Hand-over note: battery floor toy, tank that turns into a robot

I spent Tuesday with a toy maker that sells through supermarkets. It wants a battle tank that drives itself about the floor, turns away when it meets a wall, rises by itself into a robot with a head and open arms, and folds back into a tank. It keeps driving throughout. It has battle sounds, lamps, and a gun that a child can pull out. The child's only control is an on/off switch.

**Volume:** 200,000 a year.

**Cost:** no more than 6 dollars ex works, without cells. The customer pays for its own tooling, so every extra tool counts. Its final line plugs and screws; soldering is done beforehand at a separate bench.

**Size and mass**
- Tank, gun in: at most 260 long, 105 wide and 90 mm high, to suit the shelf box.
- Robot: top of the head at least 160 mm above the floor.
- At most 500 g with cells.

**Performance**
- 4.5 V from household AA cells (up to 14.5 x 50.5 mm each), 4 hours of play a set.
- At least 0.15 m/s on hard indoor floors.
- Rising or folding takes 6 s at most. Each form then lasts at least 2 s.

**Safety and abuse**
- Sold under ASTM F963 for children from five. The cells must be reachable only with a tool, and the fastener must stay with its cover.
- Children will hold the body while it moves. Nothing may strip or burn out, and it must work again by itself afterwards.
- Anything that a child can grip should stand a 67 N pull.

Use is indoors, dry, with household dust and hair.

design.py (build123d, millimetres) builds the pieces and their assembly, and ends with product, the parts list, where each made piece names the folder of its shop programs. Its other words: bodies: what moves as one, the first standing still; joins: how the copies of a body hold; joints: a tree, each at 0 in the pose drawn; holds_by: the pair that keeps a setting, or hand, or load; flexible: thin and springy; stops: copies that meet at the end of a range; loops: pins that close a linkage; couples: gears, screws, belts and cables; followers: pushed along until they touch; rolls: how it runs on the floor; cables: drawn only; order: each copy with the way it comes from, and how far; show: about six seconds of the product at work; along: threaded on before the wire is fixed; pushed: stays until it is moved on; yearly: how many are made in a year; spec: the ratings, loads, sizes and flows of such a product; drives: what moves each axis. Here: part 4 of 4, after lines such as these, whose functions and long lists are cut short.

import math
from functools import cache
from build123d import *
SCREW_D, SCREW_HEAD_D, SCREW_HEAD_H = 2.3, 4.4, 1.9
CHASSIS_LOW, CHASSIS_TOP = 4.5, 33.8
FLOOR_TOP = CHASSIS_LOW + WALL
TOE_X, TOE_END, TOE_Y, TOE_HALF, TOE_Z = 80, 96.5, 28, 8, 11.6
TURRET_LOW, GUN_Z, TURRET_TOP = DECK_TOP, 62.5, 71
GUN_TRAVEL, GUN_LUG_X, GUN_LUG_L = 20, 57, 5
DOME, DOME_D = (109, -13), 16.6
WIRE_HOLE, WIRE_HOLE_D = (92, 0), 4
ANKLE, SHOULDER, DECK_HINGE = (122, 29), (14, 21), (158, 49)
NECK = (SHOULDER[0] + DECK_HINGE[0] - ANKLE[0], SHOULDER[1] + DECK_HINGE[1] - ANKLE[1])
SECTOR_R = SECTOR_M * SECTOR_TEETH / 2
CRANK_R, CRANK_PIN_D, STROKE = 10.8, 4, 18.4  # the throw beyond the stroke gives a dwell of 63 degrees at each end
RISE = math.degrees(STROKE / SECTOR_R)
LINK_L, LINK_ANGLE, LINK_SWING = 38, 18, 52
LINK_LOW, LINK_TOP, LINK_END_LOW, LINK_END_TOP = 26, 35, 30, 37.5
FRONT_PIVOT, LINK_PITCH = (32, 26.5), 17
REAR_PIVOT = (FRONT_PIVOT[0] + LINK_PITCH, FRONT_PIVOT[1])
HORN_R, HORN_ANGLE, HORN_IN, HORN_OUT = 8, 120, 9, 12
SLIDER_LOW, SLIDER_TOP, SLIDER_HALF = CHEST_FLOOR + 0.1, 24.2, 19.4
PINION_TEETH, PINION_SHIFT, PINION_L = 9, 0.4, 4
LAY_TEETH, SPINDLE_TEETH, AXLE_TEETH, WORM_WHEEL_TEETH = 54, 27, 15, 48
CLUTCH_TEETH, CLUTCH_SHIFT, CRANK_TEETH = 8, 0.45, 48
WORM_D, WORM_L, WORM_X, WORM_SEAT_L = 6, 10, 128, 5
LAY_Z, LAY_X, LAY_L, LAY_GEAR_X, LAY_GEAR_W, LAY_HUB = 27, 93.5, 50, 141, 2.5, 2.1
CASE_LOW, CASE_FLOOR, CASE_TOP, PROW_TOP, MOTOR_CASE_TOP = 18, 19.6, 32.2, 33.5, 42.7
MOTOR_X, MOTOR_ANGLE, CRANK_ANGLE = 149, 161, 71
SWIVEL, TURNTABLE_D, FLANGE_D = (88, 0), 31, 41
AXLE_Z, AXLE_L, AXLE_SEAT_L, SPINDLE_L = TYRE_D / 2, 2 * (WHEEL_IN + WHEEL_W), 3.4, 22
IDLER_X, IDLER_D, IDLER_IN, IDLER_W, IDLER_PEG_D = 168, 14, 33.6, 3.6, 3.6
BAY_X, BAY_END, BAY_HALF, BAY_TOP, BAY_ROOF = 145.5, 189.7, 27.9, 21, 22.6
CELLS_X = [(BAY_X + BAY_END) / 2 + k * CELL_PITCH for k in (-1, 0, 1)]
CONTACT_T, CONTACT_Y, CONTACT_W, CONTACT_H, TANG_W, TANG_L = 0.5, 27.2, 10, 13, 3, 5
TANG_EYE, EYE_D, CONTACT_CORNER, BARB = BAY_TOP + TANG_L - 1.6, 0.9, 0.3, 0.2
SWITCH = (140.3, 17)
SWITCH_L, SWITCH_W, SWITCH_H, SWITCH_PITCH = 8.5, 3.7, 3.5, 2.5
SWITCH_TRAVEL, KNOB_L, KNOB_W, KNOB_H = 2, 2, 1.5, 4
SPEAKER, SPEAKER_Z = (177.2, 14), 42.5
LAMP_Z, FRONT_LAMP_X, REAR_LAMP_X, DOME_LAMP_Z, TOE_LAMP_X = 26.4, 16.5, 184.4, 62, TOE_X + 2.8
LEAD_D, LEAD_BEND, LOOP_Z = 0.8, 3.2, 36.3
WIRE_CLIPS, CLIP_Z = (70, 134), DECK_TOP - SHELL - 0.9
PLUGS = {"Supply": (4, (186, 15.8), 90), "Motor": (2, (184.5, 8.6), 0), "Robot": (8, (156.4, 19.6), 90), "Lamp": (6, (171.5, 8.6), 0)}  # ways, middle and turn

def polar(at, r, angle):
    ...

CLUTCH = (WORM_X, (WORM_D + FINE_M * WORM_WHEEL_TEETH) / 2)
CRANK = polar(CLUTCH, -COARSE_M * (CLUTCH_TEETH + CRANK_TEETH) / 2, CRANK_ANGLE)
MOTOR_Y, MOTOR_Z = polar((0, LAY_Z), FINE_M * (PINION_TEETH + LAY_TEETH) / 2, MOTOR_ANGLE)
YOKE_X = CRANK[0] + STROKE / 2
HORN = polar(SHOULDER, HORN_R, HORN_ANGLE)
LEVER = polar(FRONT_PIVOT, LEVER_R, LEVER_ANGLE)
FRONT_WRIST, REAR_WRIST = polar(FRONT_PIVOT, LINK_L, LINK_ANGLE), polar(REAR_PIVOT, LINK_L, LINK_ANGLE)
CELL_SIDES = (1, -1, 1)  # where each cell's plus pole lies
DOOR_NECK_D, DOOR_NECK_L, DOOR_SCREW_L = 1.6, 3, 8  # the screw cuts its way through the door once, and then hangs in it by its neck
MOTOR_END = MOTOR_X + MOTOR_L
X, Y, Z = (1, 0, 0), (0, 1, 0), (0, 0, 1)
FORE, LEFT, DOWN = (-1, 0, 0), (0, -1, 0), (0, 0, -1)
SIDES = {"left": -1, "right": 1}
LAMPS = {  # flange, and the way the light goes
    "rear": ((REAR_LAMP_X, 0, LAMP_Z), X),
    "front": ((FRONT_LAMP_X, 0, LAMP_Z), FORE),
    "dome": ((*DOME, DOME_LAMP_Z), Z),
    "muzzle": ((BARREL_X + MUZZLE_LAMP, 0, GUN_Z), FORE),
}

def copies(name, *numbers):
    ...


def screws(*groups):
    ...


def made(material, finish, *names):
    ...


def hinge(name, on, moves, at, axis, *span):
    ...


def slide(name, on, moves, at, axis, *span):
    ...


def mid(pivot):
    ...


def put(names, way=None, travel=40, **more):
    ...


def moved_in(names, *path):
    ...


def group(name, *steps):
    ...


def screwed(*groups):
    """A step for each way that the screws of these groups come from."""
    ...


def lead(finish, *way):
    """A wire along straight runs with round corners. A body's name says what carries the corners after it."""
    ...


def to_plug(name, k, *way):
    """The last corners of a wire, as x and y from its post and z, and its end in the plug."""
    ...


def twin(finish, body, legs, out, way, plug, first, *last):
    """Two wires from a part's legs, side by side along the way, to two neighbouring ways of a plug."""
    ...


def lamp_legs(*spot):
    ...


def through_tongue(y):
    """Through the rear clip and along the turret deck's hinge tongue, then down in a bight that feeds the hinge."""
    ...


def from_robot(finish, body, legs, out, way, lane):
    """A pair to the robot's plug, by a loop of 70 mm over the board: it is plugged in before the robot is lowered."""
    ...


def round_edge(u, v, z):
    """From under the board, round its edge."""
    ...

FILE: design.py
def from_toe(s, way, first):
    """A pair from a toe lamp, between the rails of rack and yoke, and up behind the gearbox base."""
    aft = [(x, s * y, z) for x, y, z in ((90.4, 28, 12.2), (93, 28, 12.2), (96, 26.7, 12.2), (141.6, 26.7, 13), (141.6, 26.7, 24))]
    return twin("white", "base", lamp_legs((TOE_LAMP_X, s * TOE_Y, TOE_Z), FORE, Z), (0.8, 0, 0), aft + way, "Lamp", first, *round_edge(0, -5.4, 23.6))


MOTOR = "small brushed DC motor 130, 6 V, 12500 rpm"
SPEAKER_NAME = "small loudspeaker 28 x 5, 8 ohm, 0.5 W"
SWITCH_NAME = "slide switch SPDT, 8.5 x 3.7, 2 mm travel, lever 4"
MOTOR_RPM, MOTOR_TORQUE = 6700, 0.0004  # N m, on the 4 V that reach it
LAY_RATIO, CRANK_RATIO = LAY_TEETH / PINION_TEETH, CRANK_TEETH / CLUTCH_TEETH
WORM_RATIO, WORM_EFFICIENCY = LAY_RATIO * WORM_WHEEL_TEETH, 0.33  # from the motor to the clutch
CLUTCH_SLIP = 0.06  # N m, 0.04 when freshly greased; lifting takes 0.024
SLIDER_TRAVEL = polar(SHOULDER, HORN_R, HORN_ANGLE - RISE)[0] - HORN[0]
SPRUNG = list(zip(copies("Cell spring", 1, 2, 3), ("Contact bridge-1", "Contact bridge-2", "Contact tab-2"), CELL_SIDES))
LINK_Z, SWITCH_PIN_Z = (LINK_END_LOW + LINK_TOP) / 2, FLOOR_TOP + SWITCH_H + 2.9

product = {
    "name": "Self-transforming tank robot",
    "yearly": 200000,
    "pieces": {
        **made("ABS", "#3f9b1c plastic", "Turret top", "Turret bottom", "Barrel half", "Turret deck", "Nose plate", "Pod skirt left", "Pod skirt right", "Rear deck"),
        **made("ABS", "#2f6f25 plastic", "Gearbox cover", "Gearbox base", "Toe cap left", "Toe cap right", "Hinge cap", "Wire clip"),
        **made("ABS", "#14401f plastic", "Chassis", "Battery door"),
        **made("ABS", "black plastic", "Front track left", "Front track right", "Rear track left", "Rear track right", "Chest tray", "Turntable cover"),
        **made("acetal (POM)", "black plastic", "Turntable"),
        **made("ABS", "#b4b7ba plastic", "Head", "Belly", "Belly back", "Leg left", "Leg right", "Front link left", "Front link right", "Rear link", "Pod bracket"),
        **made("ABS", "#d8202c plastic", "Ornament"),
        **made("PC", "clear red", "Muzzle"),
        **made("PC", "clear", "Dome", "Front lens", "Rear lens"),
        **made("acetal (POM)", "#a9acaf plastic", "Yoke", "Rack left", "Rack right", "Arm slider"),
        **made("acetal (POM)", "white plastic", "Pinion", "Worm", "Clutch pinion"),
        **made("PA6", "#eeeadc plastic", "Lay gear", "Spindle crown", "Axle crown", "Worm wheel", "Crank gear"),
        **made("PP", "#55585c plastic", "Wheel", "Idler"),
        **made("TPE", "black rubber", "Tyre"),
        **made("cold-heading steel C10C", "nickel", "Axle", "Spindle", "Lay shaft", "Clutch shaft", "Chest pin", "Deck pin", "Link pin"),
        **made("stainless steel 304", "steel", "Clutch spring"),
        **made("spring steel", "nickel", "Cell spring"),
        **made("steel DC01", "nickel", "Contact tab", "Contact bridge"),
        **made("FR4", "green", "Board"),
        "Motor": {"bought": MOTOR, "material": "steel", "finish": "zinc steel", "grams": 16.6},
        "Motor shaft": {"bought": MOTOR, "material": "steel", "finish": "steel", "grams": 0.27},
        "Switch": {"bought": SWITCH_NAME, "material": "zinc steel", "finish": "zinc steel", "grams": 0.24},
        "Switch lever": {"bought": SWITCH_NAME, "material": "pom", "finish": "red plastic", "grams": 0.04},
        "Speaker": {"bought": SPEAKER_NAME, "material": "zinc steel", "finish": "zinc steel", "grams": 5.2},
        "Speaker cone": {"bought": SPEAKER_NAME, "material": "paper or polyester film", "finish": "black", "grams": 0.16, "flexible": True},
        "Speaker gasket": {"bought": SPEAKER_NAME, "material": "grey board", "finish": "grey", "grams": 0.08},
        "Speaker terminals": {"bought": SPEAKER_NAME, "material": "epoxy board with solder pads", "finish": "green", "grams": 0.03},
        **{f"{name} socket": {"bought": f"JST ZH header B{ways}B-ZR, 1 A", "material": "nylon", "finish": "white plastic", "grams": round(0.025 * ways, 2)} for name, (ways, _, _) in PLUGS.items()},
        **{f"{name} plug": {"bought": f"JST ZH housing ZHR-{ways} with crimp contacts, 1 A", "material": "nylon", "finish": "white plastic", "grams": round(0.02 * ways, 2)} for name, (ways, _, _) in PLUGS.items()},
        "Cell": {"bought": "CELL AA", "grams": 23},
        "Rear lamp": {"bought": "LED 5", "finish": "clear green"},
        "Front lamp": {"bought": "LED 5", "finish": "clear blue"},
        "Dome lamp": {"bought": "LED 5", "finish": "clear blue"},
        "Muzzle lamp": {"bought": "LED 5", "finish": "clear red"},
        "Toe lamp": {"bought": "LED 3", "finish": "clear"},
        "Screw": {"bought": "TAPPING 2.3x6", "finish": "blackened steel"},
        "Long screw": {"bought": "TAPPING 2.3x8", "finish": "blackened steel"},
        "Door screw": {"bought": "captive tapping screw 2.3 x 8, neck 1.6 x 3", "material": "steel", "finish": "blackened steel", "grams": 0.35,
                       "threads": [{"male": True, "d": SCREW_D, "pitch": -0.9, "from": [0, 0, -DOOR_NECK_L], "to": [0, 0, -DOOR_SCREW_L]}]},
        "Gun grip": {"bought": "ORING 8.5x1.5", "material": "rubber NBR", "finish": "black rubber"},
        "Tail screw": {"bought": "TAPPING 2.3x12", "finish": "blackened steel"},
        "Crank washer": {"bought": "ISO7089 M2.5"},
        "Speaker washer": {"bought": "ISO7089 M2.5"},
    },
    "bodies": {
        "base": ["Chassis-1"],
        "rotor": ["Motor shaft-1", "Pinion-1"],
        "lay shaft": ["Lay shaft-1", "Lay gear-1", "Worm-1", "Pinion-2"],
        "spindle": ["Spindle-1", "Spindle crown-1", "Pinion-3"],
        "turntable": ["Turntable-1", "Turntable cover-1", *screws("turntable")],
        "axle": ["Axle-1", "Axle crown-1", *copies("Wheel", 1, 2), *copies("Tyre", 1, 2)],
        "clutch": ["Clutch pinion-1", "Clutch shaft-1", "Worm wheel-1", "Clutch spring-1"],  # under overload the wheel ratchets on the pinion
        "crank": ["Crank gear-1"],
        "yoke": ["Yoke-1", "Rack left-1", "Rack right-1"],  # under overload the racks slide on the yoke
        "legs": ["Belly-1", "Belly back-1", "Ornament-1", "Leg left-1", "Leg right-1", *screws("belly")],
        "chest": ["Chest tray-1", "Nose plate-1", "Front lens-1", "Front lamp-1", *copies("Chest pin", 1, 2), *copies("Link pin", 5, 6, 7, 8), *screws("chest")],
        "turret": ["Turret deck-1", "Deck pin-1", "Head-1", "Turret bottom-1", "Turret top-1", "Dome-1", "Dome lamp-1", "Gun grip-1", *copies("Wire clip", 1, 2), *screws("turret", "ring")],
        "gun": [*copies("Barrel half", 1, 2), "Muzzle-1", "Muzzle lamp-1"],
        "slider": ["Arm slider-1"],
        **{f"{side} {body}": names for n, side in enumerate(SIDES, 1) for body, names in (
            ("front link", [f"Front link {side}-1"]),
            ("rear link", [f"Rear link-{n}"]),
            ("pod", [f"Pod skirt {side}-1", f"Front track {side}-1", f"Pod bracket-{n}", *copies("Link pin", 2 * n - 1, 2 * n), *screws(f"{side} pod")]),
            ("idler", [f"Idler-{n}"]))},
        "switch lever": ["Switch lever-1"],
    },
    "joins": [
        *([shaft, part, "press"] for shaft, parts in {
            "Motor shaft-1": ["Pinion-1"], "Lay shaft-1": ["Lay gear-1", "Worm-1", "Pinion-2"], "Spindle-1": ["Spindle crown-1", "Pinion-3"],
            "Axle-1": ["Axle crown-1", "Wheel-1", "Wheel-2"], "Wheel-1": ["Tyre-1"], "Wheel-2": ["Tyre-2"], "Clutch shaft-1": ["Clutch pinion-1"],
            "Chest tray-1": ["Chest pin-1", *copies("Link pin", 5, 6, 7, 8)], "Chest pin-2": ["Nose plate-1"], "Deck pin-1": ["Turret deck-1"],
            "Pod bracket-1": copies("Link pin", 1, 2), "Pod bracket-2": copies("Link pin", 3, 4),
            "Chassis-1": [*copies("Contact tab", 1, 2), *copies("Contact bridge", 1, 2)]}.items() for part in parts),
        ["Rack left-1", "Yoke-1", "snap"], ["Rack right-1", "Yoke-1", "snap"],  # detents that let go both ways
        *([spring, plate, "crimp"] for spring, plate, _ in SPRUNG),
        *([f"{name} socket-1", other, how] for name in PLUGS for other, how in (("Board-1", "solder"), (f"{name} plug-1", "press"))),
        ["Barrel half-1", "Barrel half-2", "glue"], ["Muzzle-1", "Barrel half-1", "glue"], ["Dome-1", "Turret top-1", "glue"], ["Head-1", "Turret deck-1", "glue"],
        ["Ornament-1", "Belly-1", "glue"], ["Front lens-1", "Chest tray-1", "glue"], ["Rear lens-1", "Chassis-1", "glue"], ["Switch-1", "Chassis-1", "glue"],
        ["Rear lamp-1", "Chassis-1", "glue"], ["Front lamp-1", "Nose plate-1", "glue"], ["Dome lamp-1", "Turret bottom-1", "glue"],
        ["Toe lamp-1", "Chassis-1", "glue"], ["Toe lamp-2", "Chassis-1", "glue"], ["Wire clip-1", "Turret deck-1", "glue"], ["Wire clip-2", "Turret deck-1", "glue"],
    ],
    "joints": [
        hinge("crank", "base", "crank", (*CRANK, 14), DOWN),
        hinge("clutch", "base", "clutch", (*CLUTCH, CASE_FLOOR), DOWN),
        hinge("lay shaft", "base", "lay shaft", (WORM_X, 0, LAY_Z), X),
        hinge("rotor", "base", "rotor", (MOTOR_X, MOTOR_Y, MOTOR_Z), X),
        hinge("spindle", "base", "spindle", (*SWIVEL, CASE_FLOOR), Z),
        hinge("swivel", "base", "turntable", (*SWIVEL, CASE_FLOOR), Z),
        hinge("axle", "turntable", "axle", (*SWIVEL, AXLE_Z), Y),
        slide("yoke", "base", "yoke", (YOKE_X, 0, 8), FORE, 0, STROKE),
        hinge("ankles", "base", "legs", mid(ANKLE), Y, 0, RISE),
        hinge("shoulders", "legs", "chest", mid(SHOULDER), LEFT, 0, RISE),
        hinge("turret tilt", "base", "turret", mid(DECK_HINGE), Y, 0, RISE),
        slide("slider", "chest", "slider", (LEVER[0], 0, SLIDER_TOP), X, 0, SLIDER_TRAVEL),
        *(joint for side, s in SIDES.items() for joint in (
            hinge(f"{side} arm", "chest", f"{side} front link", (FRONT_PIVOT[0], s * FRONT_PIVOT[1], LINK_Z), (0, 0, s), 0, LINK_SWING),
            hinge(f"{side} rear link", "chest", f"{side} rear link", (REAR_PIVOT[0], s * REAR_PIVOT[1], LINK_Z), (0, 0, s), 0, LINK_SWING),
            hinge(f"{side} wrist", f"{side} front link", f"{side} pod", (FRONT_WRIST[0], s * FRONT_WRIST[1], LINK_Z), (0, 0, -s), 0, LINK_SWING),
            hinge(f"{side} idler", "base", f"{side} idler", (IDLER_X, s * (IDLER_IN + IDLER_W / 2), IDLER_D / 2), Y))),
        {**slide("gun", "turret", "gun", (GUN_LUG_X, 0, GUN_Z), FORE, 0, GUN_TRAVEL), "holds_by": ["Gun grip-1", "Barrel half-1"]},
        slide("switch", "base", "switch lever", (*SWITCH, CHASSIS_LOW), Y, 0, SWITCH_TRAVEL),
    ],
    "stops": [
        *({"joint": "gun", "at": at, "between": ["Barrel half-1", "Turret bottom-1"]} for at in (0, GUN_TRAVEL)),
        *({"joint": "yoke", "at": at, "between": ["Rack left-1", "Chassis-1"]} for at in (0, STROKE)),
    ],
    "followers": [{"joint": "yoke", "between": ["Yoke-1", "Crank gear-1"], "pushed": True}],
    "loops": [
        {"between": ["chest", "turret"], "at": mid(NECK), "axis": Y},
        {"between": ["slider", "legs"], "type": "slot", "at": (HORN[0], 14.3, HORN[1]), "axis": Y, "along": Z},
        *(loop for side, s in SIDES.items() for loop in (
            {"between": ["slider", f"{side} front link"], "type": "slot", "at": (LEVER[0], s * LEVER[1], SLIDER_TOP - 0.7), "axis": Z, "along": Y},
            {"between": [f"{side} rear link", f"{side} pod"], "at": (REAR_WRIST[0], s * REAR_WRIST[1], LINK_Z), "axis": Z})),
    ],
    "couples": [
        {"follows": "crank", "drive": "clutch", "ratio": -1 / CRANK_RATIO, "between": ["Crank gear-1", "Clutch pinion-1"]},
        {"follows": "lay shaft", "drive": "clutch", "ratio": WORM_WHEEL_TEETH, "between": ["Worm-1", "Worm wheel-1"]},
        {"follows": "rotor", "drive": "lay shaft", "ratio": -LAY_RATIO, "between": ["Pinion-1", "Lay gear-1"]},
        {"follows": "spindle", "drive": "lay shaft", "ratio": -PINION_TEETH / SPINDLE_TEETH, "between": ["Spindle crown-1", "Pinion-2"]},
        {"follows": "axle", "drive": "spindle", "ratio": -PINION_TEETH / AXLE_TEETH, "between": ["Axle crown-1", "Pinion-3"]},  # it follows the spindle less the swivel
        {"follows": "ankles", "drive": "yoke", "ratio": math.degrees(1 / SECTOR_R), "between": ["Leg left-1", "Rack left-1"]},  # and the right pair alike
    ],
    # One motor: 288 to 1 at the lift's clutch, 1728 to 1 at the crank and 30 to 1 at the wheels (0.19 m/s). A cycle takes 15.5 s: 2.7 s as a tank, 5 s rising, 2.7 s as a robot, 5 s folding.
    # Gears, bearings, the swivel's neck, the ratchet, the yoke, the racks and their detents get silicone grease.
    # At a wall the tyres slip, and the reaction of the spindle's pinion swivels the turntable: 4.5 N mm for each newton on the wheels, against 11.7 times the neck's friction.
    "drives": [
        {"joint": "clutch", "by": ["Motor-1", "Motor shaft-1"], "rated": round(MOTOR_TORQUE * WORM_RATIO * WORM_EFFICIENCY, 3), "peak": CLUTCH_SLIP, "speed": round(6 * MOTOR_RPM / WORM_RATIO)},
    ],
    "rolls": {"along": FORE, "wheels": [["axle", "Tyre-1", "Tyre-2"], ["left idler", "Idler-1"], ["right idler", "Idler-2"]], "driven_by": "axle"},

    # Three AA cells, 4.5 V, come in by the supply plug and a 1 A diode against cells put in backwards, and feed two rails.
    # Motor rail: a resettable fuse that holds 0.25 A and trips at 0.5 A, the motor plug, and a 5 A MOSFET. The motor runs on 0.2 A; held still it takes 0.56 A.
    # A 0.22 ohm resistor in the motor's return shows the chip a stall: after 0.5 s above 0.3 A it shuts the MOSFET for 2 s.
    # Chip rail: a fuse that holds 0.2 A, and the slide switch (0.5 A). It carries 0.12 A, 0.21 A at the peaks: the sound chip, the 8 ohm speaker
    # by a transistor and 15 ohm, and six lamps of 7 to 10 mA through resistors. The switch is the only stop: without the chip, a resistor shuts the MOSFET.
    # Each load has a pair of 28 AWG wires (1.4 A), soldered to it on the bench and crimped into a keyed 1 A plug; the robot's eight share one plug.
    # The wires are fixed with hot melt beside each solder joint; the bights that feed the hinges are drawn taut
    "cables": [
        lead("red", (CELLS_X[0], CONTACT_Y, TANG_EYE), (CELLS_X[0] + 1, 21, 24.6), *to_plug("Supply", 0, (-8, 0, 24.6), *round_edge(4.9, 0, 24.6))),
        lead("black", (CELLS_X[2], -CONTACT_Y, TANG_EYE), (CELLS_X[2], -20, 23.6), *to_plug("Supply", 1, (-3.9, 0, 23.6), *round_edge(4.9, 0, 23.6))),
        *twin("orange", "base", [(SWITCH[0], SWITCH[1] + y, SWITCH_PIN_Z) for y in (0, SWITCH_PITCH)], (0, 1, 1.4), [(141.2, 23.2, 14.4), (141.2, 23.2, 25.6), (156, 23.2, 25.6)], "Supply", 2, (-8, 0, 25.4), *round_edge(4.9, 0, 25.4)),
        *twin("red", "base", [(MOTOR_END + 3, MOTOR_Y + y, MOTOR_Z) for y in (6.6, -6.6)], (4, 0, 0.4), [], "Motor", 0, (0, -6, 37.6)),
        *from_toe(1, [(149, 24.8, 23.4), (154, 23.6, 23.4), (168.5, 12, 23.4)], 0),
        *twin("green", "base", lamp_legs(*LAMPS["rear"]), (-3, 0, 0), [], "Lamp", 2, *round_edge(0, -5.4, 25.6)),
        *from_toe(-1, [(143.6, -29, 24.6), (178.4, -29, 23.6), (178.4, -1, 23.6)], 4),
        *from_robot("blue", "chest", lamp_legs(*LAMPS["front"]), (1, 0, 0),
                    [(25, 0, 25.3), (48.8, -6, 25.3), (48.8, -6, 38), "turret", (51.6, 6, 38.4), (63, 0, CLIP_Z - 0.4), (75, 0, CLIP_Z), (84, 5, CLIP_Z), (116, 5, CLIP_Z), *through_tongue(1.7)], 0),
        *from_robot("red", "gun", lamp_legs(*LAMPS["muzzle"]), (1, 0, 0), [(5, 0, GUN_Z), (90, 0, GUN_Z), "turret", (90, 24, 65), (103, 20, 65), (*WIRE_HOLE, 61), (*WIRE_HOLE, 48), *through_tongue(0)], 1),
        *from_robot("blue", "turret", lamp_legs(*LAMPS["dome"]), (0, 0, -1), [(*DOME, 53), (*DOME, 48), *through_tongue(-1.7)], 2),
        *from_robot("yellow", "base", [(SPEAKER[0] - 9, SPEAKER[1] + y, SPEAKER_Z - 3.9) for y in (-1.4, 1.4)], (0, 0, -1.4), [(160, 8, 37.8), (152.4, 8, LOOP_Z)], 3),
    ],
    "order": [
        put("Chassis-1"),
        *(group(plate.lower(), put(plate), put(spring, (0, s, 0), 10)) for spring, plate, s in SPRUNG),  # the springs are crimped on at the bench
        *(put(name, DOWN, 25) for name in ("Contact tab-1", *(f"@{plate.lower()}" for _, plate, _ in SPRUNG))),
        put(["Switch-1", "Switch lever-1"], Z),
        put(["Rear lamp-1", *copies("Toe lamp", 1, 2)], Z),
        put("Yoke-1", Z),
        *(moved_in(f"Rack {side}-1", (-10, 0, 0), (0, 0, 40)) for side in SIDES),
        group("crank", put("Gearbox base-1"), put("Crank gear-1", DOWN, 15), put("Crank washer-1", DOWN, 15), screwed("crank")),
        put("@crank", Z),
        # A gear at the end of a shaft is pressed flush with it, so the anvil is its stop.
        group("clutch", put("Clutch shaft-1"), put("Clutch spring-1", DOWN, 25), put("Worm wheel-1", DOWN, 25), put("Clutch pinion-1", DOWN, 20)),
        put("@clutch", Z, 30),
        group("lay shaft", put("Lay shaft-1"), put("Worm-1", X, 30), put("Lay gear-1", X, 10), put("Pinion-2", FORE, 10)),
        group("motor", put(["Motor-1", "Motor shaft-1"]), put("Pinion-1", FORE, 10)),
        group("first stage", put("@lay shaft"), put("@motor", X, 20)),
        put("@first stage", Z, 30),
        group("spindle", put("Spindle-1"), put("Spindle crown-1", Z, 10)),
        put("Turntable-1", DOWN, 35),
        put("@spindle", Z, 35),
        put("Pinion-3", DOWN, 20),  # drum and gearbox are still open, for the ram and the anvil
        put("Gearbox cover-1", Z),
        *screwed("case", "motor"),
        group("axle", put("Axle-1"), put("Axle crown-1", Y, 20), put("Wheel-1", LEFT, 10), put("Wheel-2", Y, 10), put("Tyre-1", LEFT, 10), put("Tyre-2", Y, 10)),
        put("@axle", DOWN, 20),
        put("Turntable cover-1", DOWN, 20),
        *screwed("turntable"),
        put(["Toe cap left-1", "Toe cap right-1"], Z),
        group("board", put("Board-1"), put([f"{name} socket-1" for name in PLUGS], Z, 10)),
        put("@board", Z, 20),
        *screwed("toes", "board"),
        put([f"{name} plug-1" for name in ("Supply", "Motor", "Lamp")], Z, 15),
        *(put(name, (0, s, 0), 20) for n, (side, s) in enumerate(SIDES.items(), 1) for name in (f"Idler-{n}", f"Rear track {side}-1")),
        *screwed("rear tracks"),
        put("Rear lens-1", X, 20),
        group("nose", put("Nose plate-1"), put("Front lamp-1", DOWN, 20)),
        group("torso", put("Belly-1"), put("Ornament-1", DOWN, 10), put(["Leg left-1", "Leg right-1"], Z, 30), put("Belly back-1", Z, 30), screwed("belly")),
        group("gun", put("Barrel half-1"), put("Muzzle lamp-1", Z, 10), put("Barrel half-2", Z, 10), put("Muzzle-1", FORE, 10)),
        group("turret floor", put("Turret bottom-1"), put("Dome lamp-1", Z, 20)),
        group("turret", put("Turret top-1"), put(["Dome-1", "Gun grip-1"], DOWN, 25), put("@gun", FORE, 60), put("@turret floor", DOWN, 30), screwed("turret"),
              put("Turret deck-1", DOWN, 20), screwed("ring"), put(copies("Wire clip", 1, 2), DOWN, 20), put("Head-1", DOWN, 20), put("Deck pin-1", LEFT, 50)),
        group("engine deck", put("Rear deck-1"), put(["Speaker-1", "Speaker cone-1", "Speaker gasket-1", "Speaker terminals-1"], DOWN, 20), put(copies("Speaker washer", 1, 2), DOWN, 20), screwed("speaker")),
        *(group(f"{side} pod", put(f"Pod skirt {side}-1"), put(f"Front track {side}-1", (0, -s, 0), 30), put(f"Pod bracket-{n}", (0, -s, 0), 30), screwed(f"{side} pod")) for n, (side, s) in enumerate(SIDES.items(), 1)),
        group("robot", put("Chest tray-1"), put(copies("Link pin", 5, 6, 7, 8), Z, 20), put("Front lens-1", Z, 20), put("Arm slider-1", Z, 20), put(["Front link left-1", "Front link right-1", *copies("Rear link", 1, 2)], Z, 20),
              put("@nose", Z, 30), screwed("chest"), put("@turret", Z, 30), put("Chest pin-2", LEFT, 60),
              moved_in("@engine deck", (0, 0, 1.2), (70, 0, 0)), put("Hinge cap-1", DOWN, 25), screwed("hinge"), put("@torso", DOWN, 40), put("Chest pin-1", LEFT, 60),
              put("@left pod", LEFT), put("@right pod", Y), put(copies("Link pin", 1, 2, 3, 4), DOWN, 30)),  # the anvil is on the pod's roof
        put("Robot plug-1", Z, 15),
        put("@robot", Z, 50),
        *screwed("deck"),
        put(copies("Tail screw", 1, 2), DOWN, 35),
        moved_in("Cell-3", (-2, 0, 0), (0, 0, -25)),
        *(put(cell, DOWN, 25) for cell in copies("Cell", 2, 1)),
        put("Battery door-1", turn={"at": (BAY_END - 1.6, 0, CHASSIS_LOW + 1.2), "axis": LEFT, "angle": 10}, path=[(-2.4, 0, -0.4), (0, 0, -20)]),
        put("Door screw-1", DOWN, 30),
    ],
    "show": [
        {"move": {"switch": SWITCH_TRAVEL, "gun": GUN_TRAVEL}, "seconds": 0.6},
        {"light": True, "seconds": 0.3},
        {"move": {"clutch": -180 * CRANK_RATIO}, "seconds": 2.6, "steady": True},
        {"move": {"swivel": 360}, "seconds": 0.8},
        {"move": {"clutch": -360 * CRANK_RATIO}, "seconds": 2.6, "steady": True},
    ],
    "spec": {"size": [233, 94, 81], "grams": 440, "volts": 4.5, "run_hours": 4},
}
